**Kick-off: palletizing robot for bottling plants**

We will develop a four-axis column palletizing robot with its own gripper. The buyers are bottling plants that still stack by hand. They run two shifts a day, and their own fitters repair the machines with parts bought locally. We plan for 200 robots a year at a works cost below 16,000 euros each, without the control cabinet.

**Work**
- It carries a row of two shrink-wrapped packs of four 5-litre bottles: 40 kg, 340 mm wide, 270 mm high.
- The tool flange is rated for 80 kg, gripper included, and follows ISO 9409-1-125-6-M10, since some plants will fit their own tools.
- Conveyor and pallets lie 1,050 to 1,800 mm from the column's axis, within a sector of 270°.
- Pallets are 150 mm high. Full stacks reach 1,900 mm above the floor.
- Rows stand no more than 15 mm apart.
- It makes 300 cycles an hour and repeats its position to ±3 mm.

**Place**
- The column, with everything close round its foot, fits a floor area of 900 x 900 mm.
- The ceiling is at 3,800 mm.
- The plant's truck lifts at most 850 kg.
- Supply is three-phase 400 V, 16 A, and air at 6 bar. The cabinet stands apart.
- The hall has 5 to 40 °C, dust and drips. Nobody hoses the machine down.

**Safety and repair**
- If power or air fails, the load must neither drop nor sink.
- An axis that runs out of control at full load and speed must come to rest before anything breaks.
- A fitter must be able to change any motor or damaged cable without taking the column down.

Layout, processes and suppliers are open.

## Design

**What the stations ask of four axes**

The gripper may weigh 40 kg, since the packs take the other half of the flange's 80 kg. On a column, only the lift works against gravity. The other three joints turn about vertical axes, so their motors only accelerate the load.

The jaw tips must come down almost to a 150 mm pallet, and must carry a row over a 1,900 mm stack. A working stroke of 2,100 mm takes the tips from 170 to 2,270 mm.

**Folding the arm instead of sliding it**

A single sliding beam that reaches 1,800 mm sticks out 750 mm behind the axis when it serves the station at 1,050 mm. It would sweep through the space beside the column.

A folding arm has no tail. Its links are 1,200 and 800 mm long, which gives 2,000 mm stretched. With the elbow at 130° the wrist comes in to 920 mm. The forearm hangs below the inner link and climbs 108 mm towards the wrist. It would meet the link at 143°, so the range ends at ±130° and leaves room for buffers.

**Turning a column on a low base**

The waist motor and gearbox are 380 mm long. Upright in the base, they would raise the column and the arm's lowest position with it. They stand outside on the turntable instead, where a fitter can reach them, and the pinion walks round a fixed gear ring. The pedestal is then only 92 mm high.

The ratio is 20 x 108/18 = 120, so 1,500 rpm gives 75°/s. The joint's peak of 3,000 N m puts 3,000/6 = 500 N m on the gearbox, which is good for 600.

The column is a square steel tube, 250 x 8 mm. Stiffness sets its size. The flange load's moment is 785 N x 2.0 m = 1,570 N m. With the arm 2.5 m above the foot, this tilts the tube by 0.00025 rad, or 0.5 mm at the wrist.

**Raising the arm**

A ball screw 2.3 m long and about 30 mm thick whips below 1,600 rpm, even with both ends clamped. At 20 mm lead it would need 1,800 rpm for 600 mm/s. A thicker screw would run faster but also spin more mass. A rack has no such limit, so the motor travels with the carriage and drives a 20-tooth, module 3 pinion through a 10:1 gearbox.

The motor gives 15 x 10/0.03 = 5.0 kN before losses. Carriage, arm and load weigh an estimated 2.4 kN. The brake holds 22 x 10/0.03 = 7.3 kN.

Two size 35 rails carry the arm on four blocks, 200 mm apart in height. An estimated overhung moment of 2.7 kN m loads each by 2,700/(2 x 0.2) = 6.8 kN, against a rating of 49.5. Bellows keep dust off, and a battery-driven lubricator feeds blocks and rack through both shifts.

**Plates, because 200 a year won't pay for patterns**

Castings would suit the links' shapes, but patterns and core boxes for this many large pieces weigh heavily on 200 sets a year. With the cost limit, base and arm are mostly laser- or plasma-cut plate, bent where needed and welded. The column is stock tube.

Welding warps, so the accurate seats are finished afterwards. Rail and rack seats are milled in one clamping, and the elbow and wrist housings are bored in place. The inner link is a closed box of 6 mm plate, since a forearm out to the side twists it with 785 N x 0.8 m = 630 N m.

**Bearings for elbow and wrist**

A 120:1 cycloidal reducer carries the forearm on its own bearings. Load and forearm tilt it with about 630 + 200 = 830 N m, and it takes 1,660.

With the arm stretched, each rad/s² at the waist costs the elbow 80 x 2.0 x 0.8 = 128 N m for the load, and about 38 for the forearm. The controller therefore limits the waist to about 2.4 rad/s², or 400 N m against the reducer's 412.

The wrist has an 80:1 strain wave gear and a crossed roller bearing in one turned steel housing.

**Setting rows down close together**

Fingers under the packs would need a gap to withdraw. Two flat plates grip from the sides instead. The fixed one is 10 mm steel with 3 mm rubber pads, and everything that holds it lies above the packs.

A 63 mm air cylinder pulls the other plate with up to 1,680 N, or 1,180 N after an allowance for losses. At a friction of 0.5 the two faces hold 2 x 0.5 x 1,180 = 1,180 N, three times the packs' 392 N. The plates open to 410 mm and close to 310.

**When an axis runs on**

Between its ends of travel the waist needs 331°. The stop lug takes 18° and each buffer gives way over about 25°, 399° in all, so a fixed stop can't fit into a circle. The lug meets a loose lever instead, which swings into one of two buffers.

Hydraulic absorbers end the lift, and polyurethane blocks end the elbow. The wrist has only software limits and its brake. A check valve on the cylinder keeps the grip if air or a tube fails.

**Cables through turning joints**

The harness rises on the waist's axis and twists over nearly 0.9 m between two clamps. A link carrier follows the lift, and conduits arch over elbow and wrist. Plug couplings behind hatches divide it into base, carrier and arm lengths, so a damaged length is changed alone. The lower clamp lies 174 mm inside the connector opening, which is 62 mm high, and no hand can work there. It therefore sits on a bar welded to the connector plate, and comes out with the plate.

**Building and repair**

The base is anchored first, then the slewing ring goes on, and then the column, already screwed to its turntable. The drives are built on their plates and screwed on from outside, and a jack screw sets each pinion's mesh. Carriage, inner link, forearm and clamp follow, then cables and covers. All four motors unscrew with the column standing. The arm must be supported before the lift's motor or gearbox or the elbow's reducer comes off. For the lift, a steel prop stands under the inner link's rib, 690 mm from the column's axis, with a wedge to match the link's slope and a strap round link and prop. The robot is to come with a set of such props, as builders use them, which spans 0.6 to 2.9 m; the parts list lacks it yet. Each bears 5 kN, and carriage, arm and load weigh 2.4. For the reducer, a stand must hold the forearm; it is to be sized.

**Check against the brief**

- **Packs:** met for size, with 310 to 410 mm between the pads and 300 mm of free height. Grip is missed: the plates are only 270 mm wide for two packs side by side, and on wet film, at a friction of 0.2, 470 N barely exceeds 392. Wider plates and a 100 mm cylinder are needed, whose 3,100 N holds 2 x 0.2 x 3,100 = 1,240 N; the bottles must bear it and the clamp stay at 40 kg, both to be tested. The model below lacks every change that this text still asks for; grip, the gripper's weight, the row gap, hatch gaskets, the lift's props, the forearm's stand, the waist buffers, drive monitoring and pricing hold up its release.
- **80 kg and flange:** flange pattern met. With 80 kg the lift needs 2.4 kN of its rated 4.4, and the elbow's bearings take 830 N m of 1,660; welds and wrist bearing are still to be calculated. The clamp is estimated at 40 kg, which leaves no reserve. Wider plates add about 5 kg for each 100 mm. The larger cylinder adds more and, at about 110 mm square, needs the frame enlarged round it. All this must be saved elsewhere in the clamp; to be weighed.
- **Stations:** met, 920 to 2,000 mm over 330°.
- **Heights:** met, jaw tips 170 to 2,270 mm.
- **Row gap:** missed at ±3 mm. Blade and pad take 13 mm, which leaves 2 mm for positioning and bulging film. The robot must come down clear, then ease the blade against the standing row; time and film are to be tested.
- **300 cycles an hour:** to be tested. If the lift travels 3.5 m a cycle, that takes 6.6 s, two 90° swings 3.5 s and gripping 0.6 s, which makes about 340. Longer travel makes fewer, and so does easing each row into place.
- **±3 mm:** to be tested. The waist gears are cut with 0.3 mm of play, which is 2.2 mm at full reach until the jack screw closes the mesh. The gearbox adds its own.
- **Floor area:** met. The base is 800 mm square, and the pinion guard sweeps a circle of about 820 mm.
- **Ceiling:** met. The column ends at 3.2 m, and the elbow conduit rises to an estimated 3.4 m.
- **850 kg:** met on estimates. The first was 640 kg, and the drawn pieces add up to about 740; to be weighed.
- **Supply:** met for steady running, with 6.6 kW of motors on about 11 kVA. Peaks, when several axes speed up together, are to be tested. Air is met: the cylinder's 1,680 N is reckoned at 6 bar.
- **Hall:** missed for dust and drips; heat and cold are to be tested. The hatches have no gaskets, and one lies on the forearm's upward slope, so dust and drips can get in to cables and boards. All hatches need gaskets, which aren't in the model yet.
- **Power or air failure:** brakes and check valve are provided; to be tested.
- **Runaway axis:** missed at the wrist, which has no hard stop. Elsewhere to be tested. The estimates are 455 J for a 480 J waist buffer, 150 for 310 at the lift and 215 for 260 at the elbow, all with the drive's torque cut. Left on, the waist's peak of 3,000 N m would add 1,310 J over 25°. Even with it cut, the waist buffer's 28 kN at 114 mm brakes a stretched arm at about 6 rad/s². That puts some 1,000 N m on the elbow's reducer, rated for 412: either its shock limit allows this, or an absorber with a more even force must replace the buffer. Spread evenly over 25°, the 455 J would put only about 330 N m on the reducer. The lift's 55 mm overrun also takes the jaws below pallet height, so over a pallet they strike first. All four drivers need safe monitoring of speed and position, to cut torque and brake ahead of cables, buffers and pallet; the distances are to be worked out.
- **Repair:** met for three motors, and for the lift's once the props are on the parts list; a 5 kN prop then carries the arm's 2.4. Cables are to be tested. For the base length, the fitter unplugs its upper ends, opens the column's clamp through a hatch and draws the length out with the connector plate. The base's short earth wire ends at a screw inside the wall, 29 mm beside the opening; whether an angled key reaches it is to be tried.
- **Two shifts:** not shown. The life of rails, gears, reducers and welds must be worked out, for a number of years that the buyers have yet to name.
- **Local parts:** open. Screws and seals are standard sizes, but the buyers must be asked where they can get slewing ring, reducers and servos.
- **16,000 euros:** not costed; the parts list must be priced before release. Welded plate, stock tube, catalogue gearboxes and a standard rack serve it.

design.py (build123d, millimetres) builds the pieces and their assembly, and ends with product, the parts list, where each made piece names the folder of its shop programs. Its other words: bodies: what moves as one, the first standing still; joins: how the copies of a body hold; joints: a tree, each at 0 in the pose drawn; stops: copies that meet at the end of a range; loops: pins that close a linkage; couples: gears, screws, belts and cables; cables: drawn only; order: each copy with the way it comes from, and how far; show: about six seconds of the product at work; stands: false if it is held, hung or bolted down; mounted: what a wall, door or bench holds; slings: cloth or cord fast to two bodies; yearly: how many are made in a year; spec: the ratings, loads, sizes and flows of such a product; drives: what moves each axis; tools: tool points with their payload; tolerances: datums, sizes and fits that matter, by piece. Part 1 of 5:

FILE: design.py
"""Four-axis column palletizing robot with a folding arm and a pneumatic plate clamp."""

from collections import namedtuple
from functools import cache
from math import acos, atan2, ceil, cos, degrees, dist, pi, radians, sin, sqrt, tan

from build123d import *


X, Y, Z = Vector(1, 0, 0), Vector(0, 1, 0), Vector(0, 0, 1)
UP, DOWN = (Align.CENTER, Align.CENTER, Align.MIN), (Align.CENTER, Align.CENTER, Align.MAX)


def polar(r, angle):
    return r * cos(radians(angle)), r * sin(radians(angle))


def circle_of(pcd, count, start=0.0):
    return [polar(pcd / 2, start + 360 * k / count) for k in range(count)]


def grid_of(dx, dy, x=0.0, y=0.0):
    return [(x + i * dx / 2, y + j * dy / 2) for i in (-1, 1) for j in (-1, 1)]


def row_of(pitch, count):
    return [(k - (count - 1) / 2) * pitch for k in range(count)]


# ---------------------------------------------------------------- axes and pose
LINK, FOREARM = 1200, 800  # waist to elbow, elbow to wrist
WAIST, ELBOW = 224, -64
WRIST = -WAIST - ELBOW
WAIST_HOME, WAIST_SWING, ELBOW_SWING, WRIST_SWING = 270, 165, 130, 180  # the goose neck meets the link at 143, and the elbow's buffers need 11 before that
WRIST_HOME = -70  # from the forearm, with the conduit's elbow on the side where the conduit hangs
LIFT_Z, STROKE_DOWN, STROKE_UP, OVERRUN = 2025, 1350, 750, 55  # the carriage's middle, its working stroke, and the braking way from there to a buffer
LIFT_DOWN, LIFT_UP = STROKE_DOWN + OVERRUN, STROKE_UP + OVERRUN
PAYLOAD = 80

# ---------------------------------------------------------------- threads and fits
# Medium thread lock goes on the piston rod's nut, and on every screw except those of the earths and the boards.
PITCH = {3: 0.5, 4: 0.7, 5: 0.8, 6: 1.0, 8: 1.25, 10: 1.5, 12: 1.75, 16: 2.0}
CLEAR = {3: 3.4, 4: 4.5, 5: 5.5, 6: 6.6, 8: 9, 10: 11, 12: 13.5, 16: 18}
SINK_D = {5: 10, 6: 11, 8: 15, 10: 18, 12: 20}
CAP_HEAD = {3: (5.5, 2.5), 4: (7, 3), 5: (8.5, 4), 6: (10, 5), 8: (13, 6), 10: (16, 8), 12: (18, 10)}  # ISO 4762: head, key
BUTTON_HEAD = {4: (7.6, 2.5), 5: (9.5, 3), 6: (10.5, 4)}  # ISO 7380
FIT, LEAD_IN, WELD_GAP = 0.04, 0.5, 0.4  # off a spigot's diameter; chamfer; on a hole that a boss is welded in
CLOSE_FIT = 0.02  # off the pilots that centre the strain wave set
DOWEL_D, DOWEL_L, DOWEL_DEEP, DOWEL_SLOT = 10, 20, 10.2, 18  # shut in between two pieces; a slot takes up the error of pitch
ZERO_PIN = 5  # waist, elbow and wrist each have holes that line up for this pin in the middle of the range, where the encoder is zeroed
COVER_T, BRACKET_T = 2, 3
ORING_CORD, ORING_DEEP, ORING_WIDE = 2, 1.6, 2.7

# ---------------------------------------------------------------- base
BASE_W, BASE_CUT, BASE_T, BASE_HOLE = 800, 135, 20, 452
ANCHORS = grid_of(720, 490) + grid_of(490, 720)  # M16 floor anchors
PEDESTAL_W, PEDESTAL_CUT, PEDESTAL_H, PEDESTAL_T, PEDESTAL_R = 540, 90, 92, 6, 8
DECK_T, DECK_INSET = 10, 3
DECK_Z = BASE_T + PEDESTAL_H + DECK_T
RIB_L = 85  # under the seat ring where the wall stands back
RIB_R = (PEDESTAL_W - PEDESTAL_CUT) / sqrt(2) - PEDESTAL_T - RIB_L / 2
SEAT_OD, SEAT_ID, SEAT_T, SEAT_SPIGOT = 526, 424, 23.5, 1.5
PANEL_W, PANEL_H, PANEL_T, PANEL_WINDOW = 310, 80, 5, (270, 62)  # connector plate
CABLE_BAR, BASE_CLAMP_H = (40, 15, 6), 21  # width, length past the clamp, thickness; from the bar up to the bundle's middle
PANEL_SCREWS = grid_of(292, 56)
SOCKET_X, SOCKET_CUT, SOCKET_SCREWS = 75, (86, 35), grid_of(103, 32)  # heavy-duty connector, size 16B
UNION_Y, UNION_D = -10, 16
BASE_CLAMP_Y, MAST_CLAMP_Z, LINK_CLAMP_X, ARM_CLAMP_X = 96, 940, 735, 425  # a clamp grips the bundle in each weldment
WAIST_BUNDLE, CARRIER_BUNDLE, LINK_BUNDLE, ARM_BUNDLE = 32.5, 26.5, 22, 17  # the clamps' bores when shut, a few tenths under their bundles
BASE_EARTH, MAST_EARTH, LINK_EARTH, ARM_EARTH = (164, 22), (30, 1050), (905, -25), (612, -20)  # an M4 earth point in each weldment

# ---------------------------------------------------------------- waist
SLEW_Z, SLEW_H, SLEW_RING_H, SLEW_RACE, SLEW_BORE, SLEW_BALL = DECK_Z + SEAT_T, 54, 46, 460, 390, 16
SLEW_OUTER, SLEW_INNER, SLEW_SINK = circle_of(498, 18), circle_of(420, 16, 11.25), 13
WAIST_MODULE, RING_TEETH, WAIST_TEETH, BACKLASH = 5, 108, 18, 0.15
WAIST_Y = WAIST_MODULE * (RING_TEETH + WAIST_TEETH) / 2
TABLE_R, TABLE_T, LUG_W, LUG_Y, TABLE_BORE, PINION_HOLE = 283, 25, 206, 393, 100, 110
REGISTER_OD, REGISTER_ID, REGISTER_DEEP = SLEW_RACE, SLEW_BORE - 4, 1.5  # seats and centres the inner ring
TABLE_Z = SLEW_Z + SLEW_H + TABLE_T - REGISTER_DEEP
TABLE_NIPPLE, TABLE_ACCESS, TABLE_PLUG = (0, -210), SLEW_OUTER[9], 20  # grease for the race; a key's way to the gear ring's screws
TABLE_ZERO = (0, -178)
SKIRT_H, SKIRT_ARC, SKIRT_GAP, SKIRT_SCREWS, GUARD_Y = 95, 158, 0.2, (12, 79, 146), 267
SKIRT_STARTS = (270 - SKIRT_GAP - SKIRT_ARC, 270 + SKIRT_GAP)
GUARD_SCREWS = (298, 336)
SLEEVE_OD, SLEEVE_BORE, SLEEVE_FLANGE, SLEEVE_T, SLEEVE_L, SLEEVE_SCREWS = 97, 84, 136, 15, 52, circle_of(118, 4, 45)
SLEEVE_SINK = 7  # the flange's flat underside keeps the stop lever down
# The waist's stop: half a degree past the range a lug meets the tongue of a lever, which swings on into one of two long buffers
WAIST_LUG, WAIST_LUG_R, WAIST_LUG_HALF, TONGUE_HALF = (25, 50), 177.5, 9, 5.5  # section, radius; half angles between radial faces
WAIST_LUG_SCREWS = [(WAIST_LUG_R, y) for y in row_of(28, 2)]
PIVOT_D, PIVOT_WALL, PIVOT_L, LEVER_BORE, LEVER_HUB, LEVER_T, LEVER_PLAY = 114.3, 6, 68, 116, 146, 60, 1
BUFFER_D, BUFFER_L, BUFFER_STUD, BUFFER_STUD_L, STOP_BAR, STOP_BAR_L = 63, 80, 10, 20, 65, 55
BUFFER_AT, BUFFER_R, BUFFER_AHEAD = 35, 114, 35  # a buffer lies on the tangent at this angle and radius, its face so far ahead

# ---------------------------------------------------------------- servos, gearboxes, pinions
Servo = namedtuple("Servo", "frame spigot circle screw shaft shaft_l key flange stator brake encoder rotor plug")
SERVO_130 = Servo(130, 110, 145, 8, 22, 50, 6, 14, 165, 50, 30, 76, 28)
SERVO_110 = Servo(110, 95, 130, 8, 19, 40, 6, 12, 105, 50, 20, 58, 26)
SERVO_60 = Servo(60, 50, 70, 5, 14, 30, 5, 7, 72, 28, 18, 30, 14)
GEARBOX_D, GEARBOX_ADAPTER, NOSE_D, NOSE_L, GEARBOX_SCREWS = 120, 25, 80, 36, circle_of(100, 4, 45)
Gearbox = namedtuple("Gearbox", "length shaft collar key key_sunk keyway_to shrink")  # key DIN 6885 A; shrink: off the pinion's bore
WAIST_GEARBOX = Gearbox(135, 40, 50, (12, 8, 45), 5, 23.3, 0.045)  # the shrink fit alone carries the peak of 500 N m
LIFT_GEARBOX = Gearbox(95, 28, 45, (8, 7, 40), 4, 17.3, 0.03)  # likewise 270 N m
OUT_SHOULDER, PINION_W = 42, 50
WASHER_D, WASHER_T, COUNTERSINK = 48, 8, 17.92
DRIVE_PLATE, DRIVE_SCREWS, DRIVE_HOLE, DRIVE_SINK = (190, 130, 16), grid_of(156, 96), 14, 10.5
DRIVE_WASHER = (13, 24, 2.5)  # ISO 7089
Jack = namedtuple("Jack", "angle pin edge")  # on the line of centres a set screw in the plate's edge bears on a dowel: it sets the backlash and takes the mesh's thrust
WAIST_JACK, LIFT_JACK, JACK_SLOT, JACK_PIN_L, JACK_L = Jack(-90, 66, 85), Jack(180, 76, DRIVE_PLATE[0] / 2), 14, 24, 16

# ---------------------------------------------------------------- mast
MAST_W, MAST_WALL, MAST_R, MAST_TOP = 250, 8, 16, 3195
FACE = MAST_W / 2
FOOT_W, FOOT_T, FOOT_R, FOOT_BORE, FOOT_SEAT, FOOT_SINK, FOOT_PIN = 266, 24, 24, 140, 1.5, 12.5, (-100, 0)  # screwed to the turntable from below
FOOT_SCREWS = grid_of(200, 200) + grid_of(200, 68) + grid_of(68, 200)
FOOT_Z = TABLE_Z - FOOT_SEAT
Rail = namedtuple("Rail", "length wide high waist pitch count screw head sink top gap block_w block_l steel_l holes deep")
RAIL_35 = Rail(2880, 34, 29, 25, 80, 36, 8, 14, 12, 55, 7.5, 70, 112.4, 80, 50, 12)
RAIL_15 = Rail(340, 15, 15, 11, 60, 6, 4, 7.5, 5.3, 28, 4.3, 34, 61.4, 39.4, 26, 5)
RAIL_Y, RAIL_Z = 88, LIFT_Z + (LIFT_UP - LIFT_DOWN) / 2
PAD_W, PAD_T, PAD_SHOULDER, SHOULDER_W = 40, 14, 2, 6
LIFT_MODULE, LIFT_TEETH, RACK_TEETH, RACK_W, RACK_SINK, RACK_PAD_W = 3, 20, 246, 29, 9, 32
RACK_L, RACK_HOLE_Y = RACK_TEETH * pi * LIFT_MODULE, -15  # holes from the pitch line
RACK_SCREWS, RACK_PIN, RACK_PIN_L = row_of(125, 18), 6, 40
PINION_Y, PINION_Z = 8, LIFT_Z - 100
RACK_Y = PINION_Y - LIFT_MODULE * LIFT_TEETH / 2
RACK_Z = PINION_Z - 32 * pi * LIFT_MODULE  # its middle, in a tooth gap
FELT_TEETH, FELT_W, FELT_BORE, FELT_OFF, FELT_HEX = 18, 25, 12, 27, 17  # a felt pinion spreads grease on the rack
FELT_AT = (RACK_Y + LIFT_MODULE * FELT_TEETH / 2, PINION_Z - LIFT_Z + 8 * pi * LIFT_MODULE)
STOP_Y, STRIKER_W, STRIKER_T, STRIKER_REACH = 10, 45, 16, 160
SHOCK_D, SHOCK_L, SHOCK_BODY, SHOCK_BUTTON, SHOCK_NUT, SHOCK_OUT, STOP_BLOCK = 33, 138, 83, 25, (39.6, 6.5), 66, (44, 45, 30)  # stroke 25
STOPS_Z = (LIFT_Z - STRIKER_REACH - LIFT_DOWN, LIFT_Z + STRIKER_REACH + LIFT_UP)
SWITCH_Y, SWITCH_OUT, SWITCH_TRIP, SENSOR_L = 44, 6, 3, 45  # M12 x 1; they trip so far past the working stroke
CAM_W, CAM_L, CAM_Z = 12, 90, 90  # keeps a switch tripped to the end of the buffer's stroke
SWITCHES = [(SWITCH_Y, LIFT_Z + CAM_Z + way * (CAM_L / 2 + stroke + SWITCH_TRIP)) for way, stroke in ((-1, STROKE_DOWN), (1, STROKE_UP))]
FOLD_IN, FOLD_DEEP, FOLD_HALF, FOLD_BACK, FOLDS, FABRIC = 170, 33, 140, 127, 54, 1  # 3240 of cloth for a span of 143 to 2413
LOWER_BUNCH, UPPER_BUNCH, BUNCH_PITCH = 14, 35, 6  # folds that lie at the foot of each bellows
HOOK_EVERY = 6  # folds from one stiffener that hooks on the rails to the next
FRAME_T, BELLOWS_Z, BAR_L, BAR_SCREWS, FRAME_SCREWS = 12, 265, 100, (-35, 35), (-127, 127)
TOP_T, TOP_SCREWS, TOP_HOLE, TOP_EYES = 12, grid_of(180, 180), 130, circle_of(180, 4)  # M12 for lifting eyes
SIGN_FRONT, SIGN_BACK, SIGN_Z, SIGN_KNEE, SIGN_TOE = 100, -118, 1800, 2085, 30
LIGHT_W, LIGHT_T, GROOVE_W, GROOVE_DEEP, STRIP_W, STRIP_T, TAPE_T = 48, 12, 16, 5, 10, 2, 1
SIGN_SCREWS = [(88, z) for z in (1900, 2530, 3160)] + [(-55, z) for z in (2150, 2655, 3160)]
LIGHT_LEAN = atan2(SIGN_TOE - SIGN_BACK, SIGN_KNEE - SIGN_Z)
LIGHT_LEAD = (SIGN_BACK + LIGHT_W / 2, 3140)
BAND_Z, BAND_H, BAND_T, BAND_FRONT, BAND_BACK, BAND_SCREWS = 1328, 110, 4, 108, -235, [(85, -23), (85, 23)]
WAIST_GROMMET, TRUNK_OUT_Z, MAST_HATCH_Z = (-8, 815), 1690, 1050
LIGHT_HOLE, SMALL_HOLE, LARGE_HOLE = 10, 40, 50  # for grommets; the motors' plugs and the couplings' modules pass the larger two
COUPLING, COUPLING_SCREWS, COUPLING_GRIP = (100, 60, 43), [(-35, -10), (35, 10)], 7  # the harness parts in the mast and in the link
MAST_COUPLING = (0, 1480)  # on the front wall, across from a hatch
MAST_SPARE, ARM_SPARE = (102, 1606), (334, 172)  # M6 for the user's hose clips, closed by screws
HATCH, HATCH_WINDOW, HATCH_SCREWS = (160, 110), (120, 76), grid_of(142, 92)
BOARD, BOARD_T, BOARD_SCREWS, STANDOFF_L, STANDOFF_D = (80, 56), 1.6, grid_of(70, 46), 12, 4.2
BOARD_PLUGS = {"host": (-16.5, 20), "loads": (16, 20), "sensors": (1.5, -22)}
PLUG_H = 7

# ---------------------------------------------------------------- cable carrier
CHAIN_PITCH, CHAIN_W, CHAIN_H, CHAIN_WALL, CHAIN_PIN, CHAIN_BAR, CHAIN_BAR_W = 80, 80, 44, 4, 12, 42, 22
CHAIN_X, CHAIN_Y, CHAIN_Z = 10, -190, 1780
CHAIN_UP, CHAIN_OVER, CHAIN_DOWN = 11, 6, 6  # links going up, round and down
CHAIN_FREE = 45
CHAIN_LINKS = CHAIN_UP + CHAIN_OVER + CHAIN_DOWN
CHAIN_FOOT, CHAIN_SCREWS = 28, (-20, 20)  # an end link's screw face from its pins
ANGLE_H, ANGLE_LEG, ANGLE_SCREWS = 50, 65, (25, 52)

# ---------------------------------------------------------------- carriage and inner link
CARRIAGE_W, CARRIAGE_H, CARRIAGE_T, CARRIAGE_HOLE = 280, 350, 24, 84
CARRIAGE_X = FACE + PAD_T + RAIL_35.top
CARRIAGE_FACE = CARRIAGE_X + CARRIAGE_T
BLOCKS, BLOCK_SINK = grid_of(2 * RAIL_Y, 200), 9
BLOCK_SCREWS = [p for b in BLOCKS for p in grid_of(RAIL_35.holes, RAIL_35.holes, *b)]
CHEEK_W, CHEEK_T, CHEEK_SCREWS = 88, 5, row_of(140, 3)
CHEEK_STRIP = (10, CARRIAGE_H - 2 * FRAME_T - 2, 25)  # closes the gap to the mast against fingers and dust
LUBE_X, LUBE_OUT, LUBE_HOLE, LUBE_BLOCK, LUBE_SCREWS = -38, 12, 16, (60, 44, 56), [(-22, -14), (22, -14)]  # on the far cheek
ROOT_W, ROOT_H, ROOT_T, ROOT_HOLE = 224, 206, 18, 90
ROOT_UP = (CARRIAGE_H - ROOT_H) / 2
ROOT_SCREWS, ROOT_DOWELS = [(y, z) for y in (-94, 94) for z in (-87, -57, -27, 27, 57, 87)], [(-96, 0), (96, 0)]
LINK_X = CARRIAGE_FACE + ROOT_T
LINK_W, LINK_T, LINK_TOP, LINK_ROOT, LINK_TAPER = 126, 6, 2190, 187, 4.8
HOUSING_D, HOUSING_Z, HOUSING_H = 170, 2075, 135
LINK_SPAN = LINK - LINK_X
LINK_HOSE_X, LINK_RIB_X, LIFT_LEAD_X, ELBOW_LEAD_X, LINK_IN_Z = 860, 690, 610, 995, 2050
LINK_COUPLING = (262, 62)  # along and above the link's floor, across from a hatch
COUPLING_PLATE, COUPLING_PLATE_AT = (220, 80, 6), (200, 52)
COUPLING_PLATE_SCREWS = [(167 + u, 21) for u in row_of(63, 3)]

# ---------------------------------------------------------------- elbow: cycloidal reducer of frame 42
RV_Z, RV_FLANGE_D, RV_FLANGE_T, RV_BODY_D, RV_OUT_D, RV_DROP, RV_STEM = 2104, 159, 20, 133, 118, 42, 22
RV_CASE_SCREWS, RV_OUT_SCREWS, STEM_SEAT, NIPPLE_Z = circle_of(147, 16, 11.25), circle_of(90, 8, 22.5), -88, 2150
# The elbow's stop: a wedge under the link carries a buffer on each flank, which a block on the forearm meets square a degree past the range
WEDGE_R, WEDGE_L, WEDGE_TIP, WEDGE_HALF, WEDGE_Z, ELBOW_ZERO = 88, 80, 8, 21, 2043, 94
CUSHION, CUSHION_SCREWS, CUSHION_PLATE = (80, 25, 55), [(-5, 0), (25, 0)], 4
ELBOW_BLOCK_X, ELBOW_BLOCK_H, ELBOW_BLOCK_SLOT = (88, 160), 27, (132, 52)  # its slot holds the conduit fitting's flats

# ---------------------------------------------------------------- forearm and wrist
ARM_W, ARM_H, ARM_T, ARM_R, ARM_Z, ARM_BACK = 170, 104, 4, 5, 1937, -105
ARM_RISE, ARM_SLOPE, TOP_KNEE, FLOOR_KNEE = 108, 30, 175, 200
ARM_RUN, ARM_IN = ARM_RISE / tan(radians(ARM_SLOPE)), ARM_W - 2 * ARM_T
BOSS_D, HUB_D, HUB_TOP, HUB_BORE, HUB_FLOOR, HUB_EYE, HUB_ACCESS = 140, 160, 2071, 126, 24, 40, 112
ARM_HOSE_X, TOOL_HOSE_X, WRIST_LEAD_X, ARM_HATCH_X = 142, 545, 685, 575
HUB_COVER, HUB_COVER_X, HUB_COVER_SCREWS, NUT_ACCESS = (270, 150), 50, grid_of(246, 126), 64
WRIST_Z, WRIST_TOP, CAP_T, CAP_SPIGOT, CAP_SCREWS = 2030, 2162, 10, 20, circle_of(126, 6, 30)
CAP_WELL, CAP_SEAT = 86, -8  # the motor stands in a well of the cap
WAVE_Z, WAVE_OD, WAVE_W, WAVE_PD, WAVE_DROP, WAVE_BOSS, WAVE_BOSS_T, WAVE_BORE = 2122, 110, 14, 81.28, 23.8, 52, 6.8, 26  # cup set 32
WAVE_HUB, WAVE_HUB_H, WAVE_SET_Z, WAVE_SCREWS, CUP_SCREWS, CLAMP_RING_T = 31.4, 20.2, 17.1, circle_of(100, 12, 15), circle_of(40, 8), 4
XR_D, XR_OD, XR_B, XR_RACE, XR_ROLLER, XR_SINK = 55, 120, 15, 85, 6, 5.4  # crossed roller bearing
XR_OUTER, XR_INNER = circle_of(105, 8), circle_of(65, 8, 22.5)
SEAL_D, SEAL_OD, SEAL_W, SEAL_Z, CUP_ROOM = 54.9, 72, 8, 2078, 86  # seal 55; the bearing passes over its track
FLANGE_Z, FLANGE_D, FLANGE_T, FLANGE_RECESS, RECESS_DEEP, FLANGE_SINK = 2005, 160, 20, 80, 6, 12  # ISO 9409-1-125-6-M10
FLANGE_SCREWS, FLANGE_PIN = circle_of(125, 6), (0, 62.5)
FLANGE_ZERO, HOUSING_ZERO = (polar((BOSS_D + XR_OD) / 4, 150 + a) for a in (0, WRIST_HOME))
Hose = namedtuple("Hose", "d thread body bore high")
ELBOW_HOSE, TOOL_HOSE = Hose(38, 40, 50, 33, 28), Hose(24, 25, 34, 20, 22)

# ---------------------------------------------------------------- clamp, from the middle of the tool flange
ADAPTER_W, ADAPTER_T, ADAPTER_SINK = 220, 25, 11
BEAM_L, BEAM_W, BEAM_H, BEAM_Y, BEAM_CORE, BEAM_SINK = 580, 40, 80, 90, 6.8, 13  # profile 40 x 80, slot 8
SLOT_W, SLOT_LIP, SLOT_DEEP, SLOT_IN = 8.2, 4.5, 12.2, 20
BEAM_Z, BEAM_UNDER, BETWEEN, CROSS_X = -ADAPTER_T - BEAM_H / 2, -ADAPTER_T - BEAM_H, 2 * BEAM_Y - BEAM_W, (BEAM_L - BEAM_W) / 2
CORES, ADAPTER_SCREWS, END_CAP_T = row_of(BEAM_W, 2), grid_of(170, 2 * BEAM_Y), 12
CYL_BORE, CYL_STROKE, CYL_E, CYL_L, CYL_CAP, CYL_COLLAR, CYL_ROD, CYL_WH, CYL_AM, CYL_PORT = 63, 100, 75, 221, 40.5, 45, 20, 37, 32, 16.66  # ISO 15552
CYL_X, CYL_PLATE_T, CYL_SCREWS, TUBE_Y, TUBE_HOLE = 20, 20, grid_of(56.5, 56.5), -53, 22
CYL_PORTS = (CYL_CAP / 2, CYL_L - CYL_CAP / 2)
JAW_RAIL_X, JAW_BLOCKS = -120, grid_of(160, 2 * BEAM_Y, -177)
HEAD_T, HEAD_W, HEAD_Z = 12, 290, BEAM_UNDER - RAIL_15.top
SLIDE_SPAN, FIXED_X, MOVING_X = (-277, -77), 243, -173  # the jaws' inner faces
ROD_LUG = (20, 50, 90)
ROD_LUG_X = CYL_X - CYL_WH - CYL_STROKE - ROD_LUG[0] / 2
ROD_LUG_SCREWS = [(0, -14), (0, 14)]
JAW_W, JAW_T, JAW_Z, JAW_BELOW, JAW_TIP, JAW_BEVEL = 270, 10, -330, 155, 3, 15  # flat blades, so that a row is set down 13 from the last; JAW_Z: the pads' middle
JAW_PAD, JAW_PADS, JAW_SLOT, JAW_SLOTS, JAW_SENSOR, SENSOR_OUT = (56, 280, 3), row_of(84, 3), (46, 18), row_of(64, 4), (42, -5), 1
SPACER, SPACER_SINK, JAW_HEAD = (100, BEAM_W, 80), 40, (60, 136, 40)  # the blocks that the jaws are screwed to, above the packs
SPACER_X, SPACER_SCREWS, SPACER_TAPS = FIXED_X - SPACER[0] / 2, (-36, 10), (15, 65)
JAW_HEAD_X, JAW_HEAD_SCREWS = MOVING_X - JAW_T - JAW_HEAD[0] / 2, grid_of(36, 72) + [(18, 0)]
JAW_HEAD_TAPS, JAW_HEAD_DROP = row_of(36, 4), 12
VALVE, VALVE_X, VALVE_PORTS, VALVE_SCREWS = (130, 56, 24), 82, row_of(25, 4), [(-40, 20), (40, 20)]
SENSOR_BOX, SENSOR_BOX_PORTS = (120, 56, 19), row_of(20, 5)  # on the far beam, across from the valve
CHECK_D, CHECK_H, PILOT_Z, GAUGE_D, PRESSURE_L = 24, 44, 34, 9.73, 42  # check valve on the cylinder's gripping port, with a pressure switch G1/8
HOSE_PLATE, HOSE_AT = (56, 88), (-150, -48)
HOSE_PLATE_SCREWS = [(x, -BEAM_Y - HOSE_AT[1]) for x in row_of(30, 2)]
SWIVEL_R, SWIVEL_SOCKET, SWIVEL_TURN = 32, 14, 100  # the conduit's elbow is low enough to pass under the forearm


# ================================================================ features that many pieces share
def face_at(origin, normal, along=None):
    """A work plane: its normal points out of the metal, and its y is up unless its x is given."""
    normal = Vector(normal)
    if along is None:
        along = X if abs(normal.Z) > 0.5 else Z.cross(normal)
    return Plane(origin, x_dir=along, z_dir=normal)


def level(z):
    return Plane.XY.offset(z)


def under(z):
    return face_at((0, 0, z), -Z)


def drill(plane, points, d, depth):
    with Locations(plane), Locations(*points):
        Cylinder(d / 2, depth, align=DOWN, mode=Mode.SUBTRACT)


def tap_drill(d):
    return round(d - PITCH[d] + 0.01, 1)


def tap_blind(plane, points, d, depth):
    drill(plane, points, d, depth)
    drill(plane, points, tap_drill(d), depth + 3 * PITCH[d])


def counterbore(plane, points, d, sink, depth):
    drill(plane, points, CLEAR[d], depth)
    drill(plane, points, SINK_D[d], sink)


def dowel_holes(plane, points):
    drill(plane, points, DOWEL_D, DOWEL_DEEP - 0.6)
    drill(plane, points, DOWEL_D - 0.2, DOWEL_DEEP)


def dowel_slot(plane, at, rotation=0):
    with BuildSketch(plane) as slot, Locations(at):
        SlotOverall(DOWEL_SLOT, DOWEL_D + FIT / 2, rotation=rotation)
    extrude(slot.sketch, amount=-DOWEL_DEEP, mode=Mode.SUBTRACT)


def hatch_opening(plane, depth):
    with BuildSketch(plane) as window:
        RectangleRounded(*HATCH_WINDOW, 12)
    extrude(window.sketch, amount=-depth, mode=Mode.SUBTRACT)
    drill(plane, HATCH_SCREWS, 4, depth)


def outline(points, plane=Plane.XZ):
    with BuildSketch(plane) as sketch:
        Polygon(*points, align=None)
    return sketch.sketch


def octagon(width, cut):
    a, b = width / 2, width / 2 - cut
    return [(a, -b), (a, b), (b, a), (-b, a), (-a, b), (-a, -b), (-b, -a), (b, -a)]


def stepped(z, *steps, bore=False, edge=LEAD_IN):
    """(r, z) along a turned face that starts at z; each step is (diameter, z of its end). Sharp edges are chamfered."""
    into, points = (1 if bore else -1), []
    for k, (d, end) in enumerate(steps):
        r = d / 2
        low = d and (k == 0 or into * (steps[k - 1][0] - d) > 0)
        high = d and (k == len(steps) - 1 or into * (steps[k + 1][0] - d) > 0)
        points += [(r + into * edge, z), (r, z + edge)] if low else [(r, z)]
        points += [(r, end - edge), (r + into * edge, end)] if high else [(r, end)]
        z = end
    return points


def turn(outside, inside=None):
    """Revolves what lies between two stepped faces."""
    inside = inside or [(0, outside[0][1]), (0, outside[-1][1])]
    revolve(outline(outside + inside[::-1]), Axis.Z)


Strip = namedtuple("Strip", "start heading steps t")  # steps: a flat's length, or a bend's (angle, inside radius)


def folded(corners, t, r):
    """Bent sheet whose underside follows the corners (x, z); the metal lies on the left."""
    ways = [degrees(atan2(b[1] - a[1], b[0] - a[0])) for a, b in zip(corners, corners[1:])]
    bends = [(b - a + 180) % 360 - 180 for a, b in zip(ways, ways[1:])]
    setback = [0, *((r + t * (a > 0)) * tan(radians(abs(a)) / 2) for a in bends), 0]
    steps = []
    for k in range(len(ways)):
        steps += [dist(corners[k], corners[k + 1]) - setback[k] - setback[k + 1]] + [(a, r) for a in bends[k:k + 1]]
    return Strip(corners[0], ways[0], steps, t)


def walk(strip):
    """Each step of a strip with the point and heading at its start, middle and end."""
    at, heading = Vector(*strip.start), strip.heading
    for step in strip.steps:
        if isinstance(step, tuple):
            angle, r = step
            arm = r + strip.t if angle > 0 else -r
            centre = at + Vector(*polar(arm, heading + 90))
            marks = [(centre - Vector(*polar(arm, heading + angle * f + 90)), heading + angle * f) for f in (0, 0.5, 1)]
        else:
            marks = [(at + Vector(*polar(step * f, heading)), heading) for f in (0, 0.5, 1)]
        yield step, marks
        at, heading = marks[-1]


def fold(strip, width):
    """Extrudes a strip's section to both sides along y."""
    with BuildSketch(Plane.XZ) as section:
        with BuildLine():
            rims = []
            for step, marks in walk(strip):
                rims.append([[p + Vector(*polar(t, h + 90)) for p, h in marks] for t in (0, strip.t)])
                for a, middle, b in rims[-1]:
                    ThreePointArc(a, middle, b) if isinstance(step, tuple) else Line(a, b)
            Line(rims[0][0][0], rims[0][1][0])
            Line(rims[-1][0][2], rims[-1][1][2])
        make_face()
    extrude(section.sketch, amount=width / 2, both=True)


def gear_outline(module, teeth):
    """Involute teeth of 20 degrees, the first on +x."""
    pitch = module * teeth / 2
    base, root, tip = pitch * cos(radians(20)), pitch - 1.25 * module, pitch + module
    blend = 0.5 * module  # height of the round that the hob leaves at the root
    foot = max(base, root + blend)

    def half(r):
        lean = acos(min(base / r, 1))
        return degrees((pi * module / 2 - BACKLASH) / (2 * pitch) + tan(radians(20)) - radians(20) - tan(lean) + lean)

    with BuildSketch() as wheel:
        with BuildLine():
            for a in (360 * k / teeth for k in range(teeth)):
                for side in (-1, 1):
                    ThreePointArc(*(polar(r, a + side * half(r)) for r in (foot, (foot + tip) / 2, tip)))
                    if foot > root + blend:
                        Line(polar(root + blend, a + side * half(foot)), polar(foot, a + side * half(foot)))
                    ThreePointArc(*(polar(root + blend * up, a + side * (half(foot) + degrees(blend * out / root))) for up, out in ((1, 0), (0.32, 0.23), (0, 0.76))))
                ThreePointArc(polar(tip, a - half(tip)), polar(tip, a), polar(tip, a + half(tip)))
                toe = half(foot) + degrees(0.76 * blend / root)
                ThreePointArc(polar(root, a + toe), polar(root, a + 180 / teeth), polar(root, a + 360 / teeth - toe))
        make_face()
    return wheel.sketch


def race(r, z, size):
    """The row of balls or rollers, drawn as one ridge on a ring's section."""
    return [(r, z - 0.7 * size), (r + 0.7 * size, z), (r, z + 0.7 * size)]


def flat_bar(size):
    with BuildPart() as bar:
        Box(*size, align=UP)
    return bar.part


def both_sides(half):
    """An outline from its half on the +y side."""
    return [(x, -y) for x, y in half] + half[::-1]


def turned(point, angle):
    return tuple(Vector(point).rotate(Axis.Z, angle))[:2]


# ================================================================ base
def make_base_plate():
    with BuildPart() as plate:
        extrude(outline(octagon(BASE_W, BASE_CUT), Plane.XY), amount=BASE_T)
        fillet(plate.edges().filter_by(Axis.Z), 40)
        Hole(BASE_HOLE / 2)
        drill(level(BASE_T), ANCHORS, CLEAR[16], BASE_T)
    return plate.part


PEDESTAL = folded([(-PEDESTAL_W / 2, PEDESTAL_W / 2), (-PEDESTAL_W / 2, PEDESTAL_CUT), (PEDESTAL_CUT - PEDESTAL_W / 2, 0),
                   (PEDESTAL_W / 2 - PEDESTAL_CUT, 0), (PEDESTAL_W / 2, PEDESTAL_CUT), (PEDESTAL_W / 2, PEDESTAL_W / 2)], PEDESTAL_T, PEDESTAL_R)


def make_pedestal_front():
    with BuildPart() as wall:
        fold(PEDESTAL, PEDESTAL_H)
    return wall.part


def make_pedestal_rear():
    with BuildPart() as wall:
        fold(PEDESTAL, PEDESTAL_H)
        with BuildSketch():
            RectangleRounded(*PANEL_WINDOW, 6)
        extrude(amount=PEDESTAL_T, mode=Mode.SUBTRACT)
        drill(under(0), PANEL_SCREWS, 5, PEDESTAL_T)
        drill(level(PEDESTAL_T), [BASE_EARTH], 4, PEDESTAL_T)
    return wall.part


def make_base_rib():
    with BuildPart() as rib:
        Box(RIB_L, PEDESTAL_H, DECK_T, align=UP)
        chamfer(rib.edges().filter_by(Axis.Z).group_by(Axis.X)[-1], 10)  # clears the wall's seams
    return rib.part


def make_deck():
    with BuildPart() as deck:
        extrude(outline(octagon(PEDESTAL_W - 2 * DECK_INSET, PEDESTAL_CUT - 2), Plane.XY), amount=DECK_T)
        fillet(deck.edges().filter_by(Axis.Z), PEDESTAL_R + PEDESTAL_T - DECK_INSET)
        Hole((PIVOT_D + WELD_GAP) / 2)
        drill(level(DECK_T), [turned(TABLE_ZERO, WAIST_HOME)], ZERO_PIN, DECK_T)
    return deck.part


def make_seat_ring():
    with BuildPart() as ring:
        Cylinder(SEAT_OD / 2, SEAT_T, align=UP)
        Cylinder(SLEW_RACE / 2, SEAT_T + SEAT_SPIGOT, align=UP)  # centres the gear ring
        chamfer(ring.edges().sort_by(Axis.Z)[-1], LEAD_IN)
        Hole(SEAT_ID / 2)
        drill(level(SEAT_T), SLEW_OUTER, 12, SEAT_T)  # tapped after welding; the drill runs on into the deck
    return ring.part


def make_lever_pivot():
    with BuildPart() as tube:
        Cylinder(PIVOT_D / 2, PIVOT_L, align=UP)
        Hole(PIVOT_D / 2 - PIVOT_WALL)
    return tube.part


def make_stop_lever():
    """Its tongue points along x."""
    with BuildPart() as lever:
        flank = [turned((BUFFER_R + r, -BUFFER_AHEAD), BUFFER_AT - LEVER_PLAY) for r in row_of(BUFFER_D + 6, 2)]
        tongue = [polar(WAIST_LUG_R + r, TONGUE_HALF) for r in (-WAIST_LUG[0] / 2 - 4, WAIST_LUG[0] / 2)]
        with BuildSketch():
            Circle(LEVER_HUB / 2)
            Polygon(*both_sides([(0, flank[0][1])] + flank + tongue), align=None)
        extrude(amount=LEVER_T)
        fillet(lever.edges().filter_by(Axis.Z).filter_by_position(Axis.X, 1, TABLE_R), 3)
        Hole(LEVER_BORE / 2)
    return lever.part


BUFFER_SEAT = face_at((0, 0, 0), -X)


def make_buffer_block():
    """Mitred at the back, to stay inside the lug's path."""
    with BuildPart() as block:
        half = STOP_BAR / 2
        extrude(outline([(0, -half), (STOP_BAR_L + half, -half), (STOP_BAR_L - half, half), (0, half)], Plane.XY), amount=half, both=True)
        tap_blind(BUFFER_SEAT, [(0, 0)], BUFFER_STUD, BUFFER_STUD_L + 3)
    return block.part


def make_connector_plate():
    with BuildPart() as plate:
        with BuildSketch():
            RectangleRounded(PANEL_W, PANEL_H, 5)
            with Locations((-SOCKET_X, 0), (SOCKET_X, 0)):
                RectangleRounded(*SOCKET_CUT, 2, mode=Mode.SUBTRACT)
        extrude(amount=PANEL_T)
        top = level(PANEL_T)
        drill(top, PANEL_SCREWS, 6, PANEL_T)
        drill(top, [(x + side * SOCKET_X, y) for side in (-1, 1) for x, y in SOCKET_SCREWS], 4, PANEL_T)
        drill(top, [(0, UNION_Y)], UNION_D, PANEL_T)
    return plate.part


def make_cable_bar():
    """Carries the base's cable clamp, and is welded to the connector plate's back, so that all come out together."""
    wide, past, thick = CABLE_BAR
    with BuildPart() as bar:
        with Locations((0, -past, 0)):
            Box(wide, PEDESTAL_W / 2 - BASE_CLAMP_Y + past, thick, align=(Align.CENTER, Align.MIN, Align.MAX))
        drill(level(0), [(0, 0)], 6, thick)
    return bar.part


# ================================================================ waist
SKIRT_SEATS = [face_at((*polar(TABLE_R, start + a), TABLE_T / 2), (*polar(1, start + a), 0)) for start in SKIRT_STARTS for a in SKIRT_SCREWS]
GUARD_SEATS = [face_at((side * LUG_W / 2, y, TABLE_T / 2), side * X) for side in (-1, 1) for y in GUARD_SCREWS]


def jack_pin(jack):
    return polar(jack.pin, jack.angle)


def make_turntable():
    with BuildPart() as table:
        with BuildSketch():
            Circle(TABLE_R)
            RectangleRounded(LUG_W, LUG_Y, 10, align=(Align.CENTER, Align.MIN))
        extrude(amount=TABLE_T)
        Hole(TABLE_BORE / 2)
        top = level(TABLE_T)
        drill(top, [(0, WAIST_Y)], PINION_HOLE, TABLE_T)
        drill(top, SLEW_INNER, CLEAR[12], TABLE_T)
        drill(top, [(x, y + WAIST_Y) for x, y in DRIVE_SCREWS], 12, TABLE_T)
        drill(top, [Vector(0, WAIST_Y) + Vector(jack_pin(WAIST_JACK))], DOWEL_D, DOWEL_DEEP)
        drill(top, WAIST_LUG_SCREWS, CLEAR[12], TABLE_T)
        drill(top, [TABLE_ZERO], ZERO_PIN, TABLE_T)
        drill(top, [FOOT_PIN], RACK_PIN, TABLE_T)
        counterbore(under(0), FOOT_SCREWS, 12, FOOT_SINK, TABLE_T)
        with BuildSketch(top):  # the mast's seat, round a pilot
            RectangleRounded(FOOT_W + 2, FOOT_W + 2, FOOT_R)
            Circle((FOOT_BORE - FIT) / 2, mode=Mode.SUBTRACT)
        extrude(amount=-FOOT_SEAT, mode=Mode.SUBTRACT)
        chamfer(table.edges().filter_by(GeomType.CIRCLE).filter_by(lambda rim: abs(2 * rim.radius - FOOT_BORE) < 1).sort_by(Axis.Z)[-1], LEAD_IN)
        drill(top, [TABLE_ACCESS], TABLE_PLUG, TABLE_T)
        drill(top, [TABLE_NIPPLE], tap_drill(6), TABLE_T)
        drill(top, [TABLE_NIPPLE], 6, 10)
        drill(top, SLEEVE_SCREWS, tap_drill(5), TABLE_T)
        drill(under(0), SLEEVE_SCREWS, 5, 10)
        with BuildSketch():
            Circle(REGISTER_OD / 2)
            Circle(REGISTER_ID / 2, mode=Mode.SUBTRACT)
        extrude(amount=REGISTER_DEEP, mode=Mode.SUBTRACT)
        for seat in SKIRT_SEATS + GUARD_SEATS:
            tap_blind(seat, [(0, 0)], 5, 10)
    return table.part


def make_waist_stop_lug():
    """Hangs under the turntable; x counts from the waist's axis."""
    with BuildPart() as lug:
        flank = [(WAIST_LUG_R + r, (WAIST_LUG_R + r) * tan(radians(WAIST_LUG_HALF))) for r in row_of(WAIST_LUG[0], 2)]
        extrude(outline(both_sides(flank), Plane.XY), amount=-WAIST_LUG[1])
        tap_blind(level(0), WAIST_LUG_SCREWS, 12, 24)
    return lug.part


SLEEVE = stepped(0, (SLEEVE_FLANGE, SLEEVE_T), (SLEEVE_OD, SLEEVE_L)), stepped(0, (SLEEVE_BORE, SLEEVE_L), bore=True, edge=3)


def make_cable_sleeve():
    with BuildPart() as sleeve:
        turn(*SLEEVE)
        counterbore(under(0), SLEEVE_SCREWS, 5, SLEEVE_SINK, SLEEVE_T)
    return sleeve.part


SKIRT = Strip((0, -TABLE_R - COVER_T), 0, [(SKIRT_ARC, TABLE_R)], COVER_T)
SKIRT_HOLE_Y = (SKIRT_H - TABLE_T) / 2


def make_skirt():
    with BuildPart() as skirt:
        fold(SKIRT, SKIRT_H)
        for a in SKIRT_SCREWS:
            out = Vector(sin(radians(a)), 0, -cos(radians(a)))
            drill(face_at(out * (TABLE_R + 2 * COVER_T) + Y * SKIRT_HOLE_Y, out, Y), [(0, 0)], 6.5, 3 * COVER_T)
    return skirt.part


def channel(width, leg, t, r):
    return folded([(-width / 2, leg), (-width / 2, 0), (width / 2, 0), (width / 2, leg)], t, r)


GUARD = channel(LUG_W + 2 * COVER_T, LUG_Y + COVER_T - GUARD_Y, COVER_T, 3)


def make_pinion_guard():
    with BuildPart() as guard:
        fold(GUARD, SKIRT_H)
        drill(face_at((LUG_W, 0, 0), X), [(SKIRT_HOLE_Y, LUG_Y + COVER_T - y) for y in GUARD_SCREWS], 6.5, 2 * LUG_W)
    return guard.part


def make_guard_floor():
    with BuildPart() as floor:  # keeps fingers from the pinion
        with BuildSketch(), Locations((0, GUARD_Y)):
            RectangleRounded(LUG_W - WELD_GAP, LUG_Y - GUARD_Y, 3, align=(Align.CENTER, Align.MIN))
        extrude(amount=COVER_T)
    return floor.part


def jack_seat(jack):
    return face_at((*polar(jack.edge, jack.angle), DRIVE_PLATE[2] / 2), (*polar(1, jack.angle), 0))


def drive_plate(jack, lip=0):
    """lip: how much wider it is on the -y side."""
    length, width, high = DRIVE_PLATE
    with BuildPart() as plate:
        with BuildSketch(), Locations((0, -lip / 2)):
            RectangleRounded(length, width + lip, 10)
        extrude(amount=high)
        Hole(NOSE_D / 2)
        chamfer(plate.edges().filter_by(GeomType.CIRCLE).group_by(SortBy.RADIUS)[-1].sort_by(Axis.Z)[-1], LEAD_IN)
        drill(under(0), DRIVE_SCREWS, DRIVE_HOLE, high)
        counterbore(under(0), GEARBOX_SCREWS, 10, DRIVE_SINK, high)
        with BuildSketch(), Locations(jack_pin(jack)):
            SlotOverall(JACK_SLOT, DOWEL_D + FIT / 2, rotation=jack.angle)
        extrude(amount=high, mode=Mode.SUBTRACT)
        drill(jack_seat(jack), [(0, 0)], 8, jack.edge - jack.pin)
    return plate.part


def make_drive_plate():
    return drive_plate(WAIST_JACK, WAIST_JACK.edge - DRIVE_PLATE[1] / 2)


def make_lift_drive_plate():
    return drive_plate(LIFT_JACK)


def pinion(module, teeth, box):
    with BuildPart() as wheel:
        extrude(gear_outline(module, teeth), amount=PINION_W)
        revolve(outline([(0, 0), *stepped(0, (box.shaft - box.shrink, PINION_W), bore=True), (0, PINION_W)]), Axis.Z, mode=Mode.SUBTRACT)
        Box(box.keyway_to, box.key[0], PINION_W, align=(Align.MIN, Align.CENTER, Align.MIN), mode=Mode.SUBTRACT)
    return wheel.part


def make_waist_pinion():
    return pinion(WAIST_MODULE, WAIST_TEETH, WAIST_GEARBOX)


def make_lift_pinion():
    return pinion(LIFT_MODULE, LIFT_TEETH, LIFT_GEARBOX)


WASHER = stepped(0, (WASHER_D, WASHER_T)), [(CLEAR[8] / 2 + LEAD_IN, 0), (CLEAR[8] / 2, LEAD_IN), (CLEAR[8] / 2, WASHER_T - (COUNTERSINK - CLEAR[8]) / 2), (COUNTERSINK / 2, WASHER_T)]


def make_pinion_retainer():
    with BuildPart() as disc:
        turn(*WASHER)
    return disc.part


# ================================================================ mast
MAST_LEFT, MAST_RIGHT = face_at((0, FACE, 0), Y), face_at((0, -FACE, 0), -Y)  # the sign's side, the carrier's side
MAST_HATCHES = [face_at((-FACE, 0, z), -X, Z) for z in (MAST_HATCH_Z, MAST_COUPLING[1])]


def make_mast_foot():
    with BuildPart() as foot:
        with BuildSketch():
            RectangleRounded(FOOT_W, FOOT_W, FOOT_R)
        extrude(amount=FOOT_T)
        Hole(FOOT_BORE / 2)
        drill(level(FOOT_T), FOOT_SCREWS, 12, FOOT_T)
        drill(level(FOOT_T), [FOOT_PIN], RACK_PIN, FOOT_T)
    return foot.part


MAST_COUPLING_SEAT = face_at((FACE - MAST_WALL, *MAST_COUPLING), -X, Z)


def make_mast_tube():
    """Heights count from the floor."""
    with BuildPart() as tube:
        with BuildSketch(level(FOOT_Z + FOOT_T)):
            RectangleRounded(MAST_W, MAST_W, MAST_R)
            RectangleRounded(MAST_W - 2 * MAST_WALL, MAST_W - 2 * MAST_WALL, MAST_R - MAST_WALL, mode=Mode.SUBTRACT)
        extrude(amount=MAST_TOP - FOOT_Z - FOOT_T)
        drill(MAST_LEFT, [(-x, z) for x, z in SIGN_SCREWS], 5, MAST_WALL)
        drill(MAST_LEFT, [(-LIGHT_LEAD[0], LIGHT_LEAD[1])], LIGHT_HOLE, MAST_WALL)
        drill(MAST_LEFT, [(-WAIST_GROMMET[0], WAIST_GROMMET[1])], SMALL_HOLE, MAST_WALL)
        drill(MAST_RIGHT, [(x, BAND_Z + z) for x, z in BAND_SCREWS], 8, MAST_W)
        drill(MAST_RIGHT, [(CHAIN_X, TRUNK_OUT_Z)], LARGE_HOLE, MAST_WALL)
        drill(MAST_RIGHT, [(CHAIN_X - CHAIN_FOOT - u, CHAIN_Z + CHAIN_BAR) for u in ANGLE_SCREWS], 6, MAST_WALL)
        drill(face_at((FACE, 0, 0), X), SWITCHES, 12, MAST_WALL)
        drill(face_at((FACE, 0, 0), X), [MAST_EARTH], 4, MAST_WALL)
        drill(face_at((-FACE, 0, 0), -X), [(0, MAST_CLAMP_Z)], 8, MAST_WALL)
        drill(MAST_LEFT, [(-MAST_SPARE[0], MAST_SPARE[1])], 6, MAST_WALL)
        drill(MAST_COUPLING_SEAT, COUPLING_SCREWS, 5, MAST_WALL)
        for hatch in MAST_HATCHES:
            hatch_opening(hatch, MAST_WALL)
    return tube.part


def pad_bar(length, width, shoulder):
    """A flat bar with a seat milled along it, and a shoulder at that y."""
    back, high = shoulder - SHOULDER_W, PAD_T + PAD_SHOULDER
    section = [(back, 0), (back + width, 0), (back + width, PAD_T), (shoulder, PAD_T), (shoulder, high), (back, high)]
    extrude(outline(section, Plane.YZ), amount=length / 2, both=True)


def make_rail_pad():
    with BuildPart() as pad:
        pad_bar(RAIL_35.length, PAD_W, -RAIL_35.wide / 2)
        drill(level(PAD_T), [(x, 0) for x in row_of(RAIL_35.pitch, RAIL_35.count)], 8, PAD_T)  # tapped after welding; the drill runs on into the mast's wall
    return pad.part


RACK_BACK = LIFT_MODULE - RACK_W - RACK_HOLE_Y  # from the rack's holes


def make_rack_pad():
    with BuildPart() as pad:
        pad_bar(round(RACK_L), RACK_PAD_W, RACK_BACK)
        drill(level(PAD_T), [(x, 0) for x in RACK_SCREWS], 8, PAD_T)  # tapped after welding; the drill runs on into the mast's wall
        drill(level(PAD_T), [(0, 0)], RACK_PIN, PAD_T)
    return pad.part


def make_stop_block():
    with BuildPart() as block:
        Box(*STOP_BLOCK, align=DOWN)
        Hole(SHOCK_D / 2)
    return block.part


def make_bellows_bar():
    with BuildPart() as bar:
        Box(BAR_L, FRAME_T, FOLD_IN - FACE, align=UP)
        tap_blind(level(FOLD_IN - FACE), [(y, 0) for y in BAR_SCREWS], 5, 13)
    return bar.part


def u_shape(front, half, deep, side):
    """Plan of a bellows fold or end frame, open toward the mast."""
    return [(FOLD_BACK, -half), (front, -half), (front, half), (FOLD_BACK, half),
            (FOLD_BACK, half - side), (front - deep, half - side), (front - deep, side - half), (FOLD_BACK, side - half)]


FRAME_PLAN = u_shape(CARRIAGE_X, FOLD_HALF, CARRIAGE_X - FOLD_IN, FOLD_DEEP)


def make_bellows_frame():
    with BuildPart() as frame:
        extrude(outline(FRAME_PLAN, Plane.XY), amount=FRAME_T)
        front = face_at((CARRIAGE_X, 0, FRAME_T / 2), X)
        drill(front, [(y, 0) for y in BAR_SCREWS], CLEAR[5], CARRIAGE_X - FOLD_IN)
        tap_blind(front, [(y, 0) for y in FRAME_SCREWS], 5, 13)
    return frame.part


def make_top_frame():
    with BuildPart() as frame:
        with BuildSketch():
            inside = MAST_W - 2 * MAST_WALL - WELD_GAP
            RectangleRounded(inside, inside, MAST_R)
        extrude(amount=TOP_T)
        Hole(TOP_HOLE / 2)
        drill(level(TOP_T), TOP_SCREWS, 5, TOP_T)
        drill(level(TOP_T), TOP_EYES, 12, TOP_T)
    return frame.part


def make_top_cover():
    with BuildPart() as cover:
        front = FOLD_IN + FOLD_DEEP + 2
        half = [(-FACE, FACE), (FACE - 10, FACE), (FACE, FOLD_HALF), (front, FOLD_HALF)]
        extrude(outline(both_sides(half), Plane.XY), amount=BRACKET_T)
        fillet(cover.edges().filter_by(Axis.Z).group_by(Axis.X)[0], MAST_R)
        fillet(cover.edges().filter_by(Axis.Z).group_by(Axis.X)[-1], 4)
        drill(level(BRACKET_T), TOP_SCREWS, 6, BRACKET_T)
    return cover.part


def light_line(inset, short=0):
    """(-x, z) along the light, inset from its rear edge and short of both ends."""
    toe = SIGN_TOE + inset / cos(LIGHT_LEAN) - short * tan(LIGHT_LEAN)
    return [(-SIGN_BACK - inset, MAST_TOP - short), (-SIGN_BACK - inset, SIGN_KNEE + inset * tan(LIGHT_LEAN / 2)), (-toe, SIGN_Z + short)]


GROOVE = light_line(LIGHT_W / 2, 20)


def make_sign_panel():
    with BuildPart() as panel:
        extrude(outline(light_line(0) + [(-SIGN_FRONT, SIGN_Z), (-SIGN_FRONT, MAST_TOP)], Plane.XY), amount=BRACKET_T)
        drill(level(BRACKET_T), [(-x, z) for x, z in SIGN_SCREWS], 6.5, BRACKET_T)
        drill(level(BRACKET_T), [(-LIGHT_LEAD[0], LIGHT_LEAD[1])], LIGHT_HOLE + 6, BRACKET_T)
    return panel.part


def make_light_diffuser(thickness=LIGHT_T):
    with BuildPart() as lens:
        extrude(outline(light_line(0) + light_line(LIGHT_W)[::-1], Plane.XY), amount=thickness)
        with BuildSketch():  # room for the light strip
            for a, b in zip(GROOVE, GROOVE[1:]):
                SlotCenterPoint((Vector(a) + Vector(b)) / 2, b, GROOVE_W)
        extrude(amount=GROOVE_DEEP, mode=Mode.SUBTRACT)
    return lens.part

BAND = channel(MAST_W + 2 * BAND_T, BAND_FRONT - BAND_BACK, BAND_T, ARM_R)


def make_transport_bracket():
    """Takes the strap that steadies the mast in transport; the robot is lifted by eyes in its top frame."""
    with BuildPart() as band:
        fold(BAND, BAND_H)
        drill(face_at((MAST_W, 0, 0), X), [(z, x - BAND_BACK) for x, z in BAND_SCREWS], CLEAR[8] + 1, 2 * MAST_W)
    return band.part


def cover_plate(size, screws, standoffs=()):
    with BuildPart() as cover:
        with BuildSketch():
            RectangleRounded(*size, 8)
        extrude(amount=COVER_T)
        drill(level(COVER_T), screws, 5, COVER_T)
        if standoffs:
            drill(level(COVER_T), standoffs, STANDOFF_D, COVER_T)
    return cover.part


def make_hatch():
    return cover_plate(HATCH, HATCH_SCREWS)


def make_board_hatch():
    return cover_plate(HATCH, HATCH_SCREWS, BOARD_SCREWS)


def make_hub_cover():
    return cover_plate(HUB_COVER, HUB_COVER_SCREWS)


def make_io_board():
    with BuildPart() as board:
        Box(*BOARD, BOARD_T, align=UP)
        drill(level(BOARD_T), BOARD_SCREWS, 3.2, BOARD_T)
    return board.part


def carrier_angle(wall):
    return folded([(0, -CHAIN_Y - wall + CHAIN_W / 2), (0, 0), (ANGLE_LEG, 0)], BRACKET_T, BRACKET_T)


def carrier_bracket(wall):
    """An angle from a wall, so far off the arm's middle, to an end link of the carrier."""
    with BuildPart() as angle:
        fold(carrier_angle(wall), ANGLE_H)
        drill(level(BRACKET_T), [(u, 0) for u in ANGLE_SCREWS], 7, BRACKET_T)
        drill(face_at((0, 0, -CHAIN_Y - wall), -X), [(0, v) for v in CHAIN_SCREWS], 7, BRACKET_T)
    return angle.part


def make_mast_carrier_bracket():
    return carrier_bracket(FACE)


def make_arm_carrier_bracket():
    return carrier_bracket(LINK_W / 2)


# ================================================================ carriage and inner link
LIFT_DRIVE_AT = (PINION_Y, PINION_Z - LIFT_Z)
FRAME_HOLES = [(y, side * (CARRIAGE_H - FRAME_T) / 2) for side in (-1, 1) for y in FRAME_SCREWS]
CHEEK_SEATS = [face_at((side * CARRIAGE_W / 2, 0, CARRIAGE_T / 2), side * X, Z) for side in (-1, 1)]
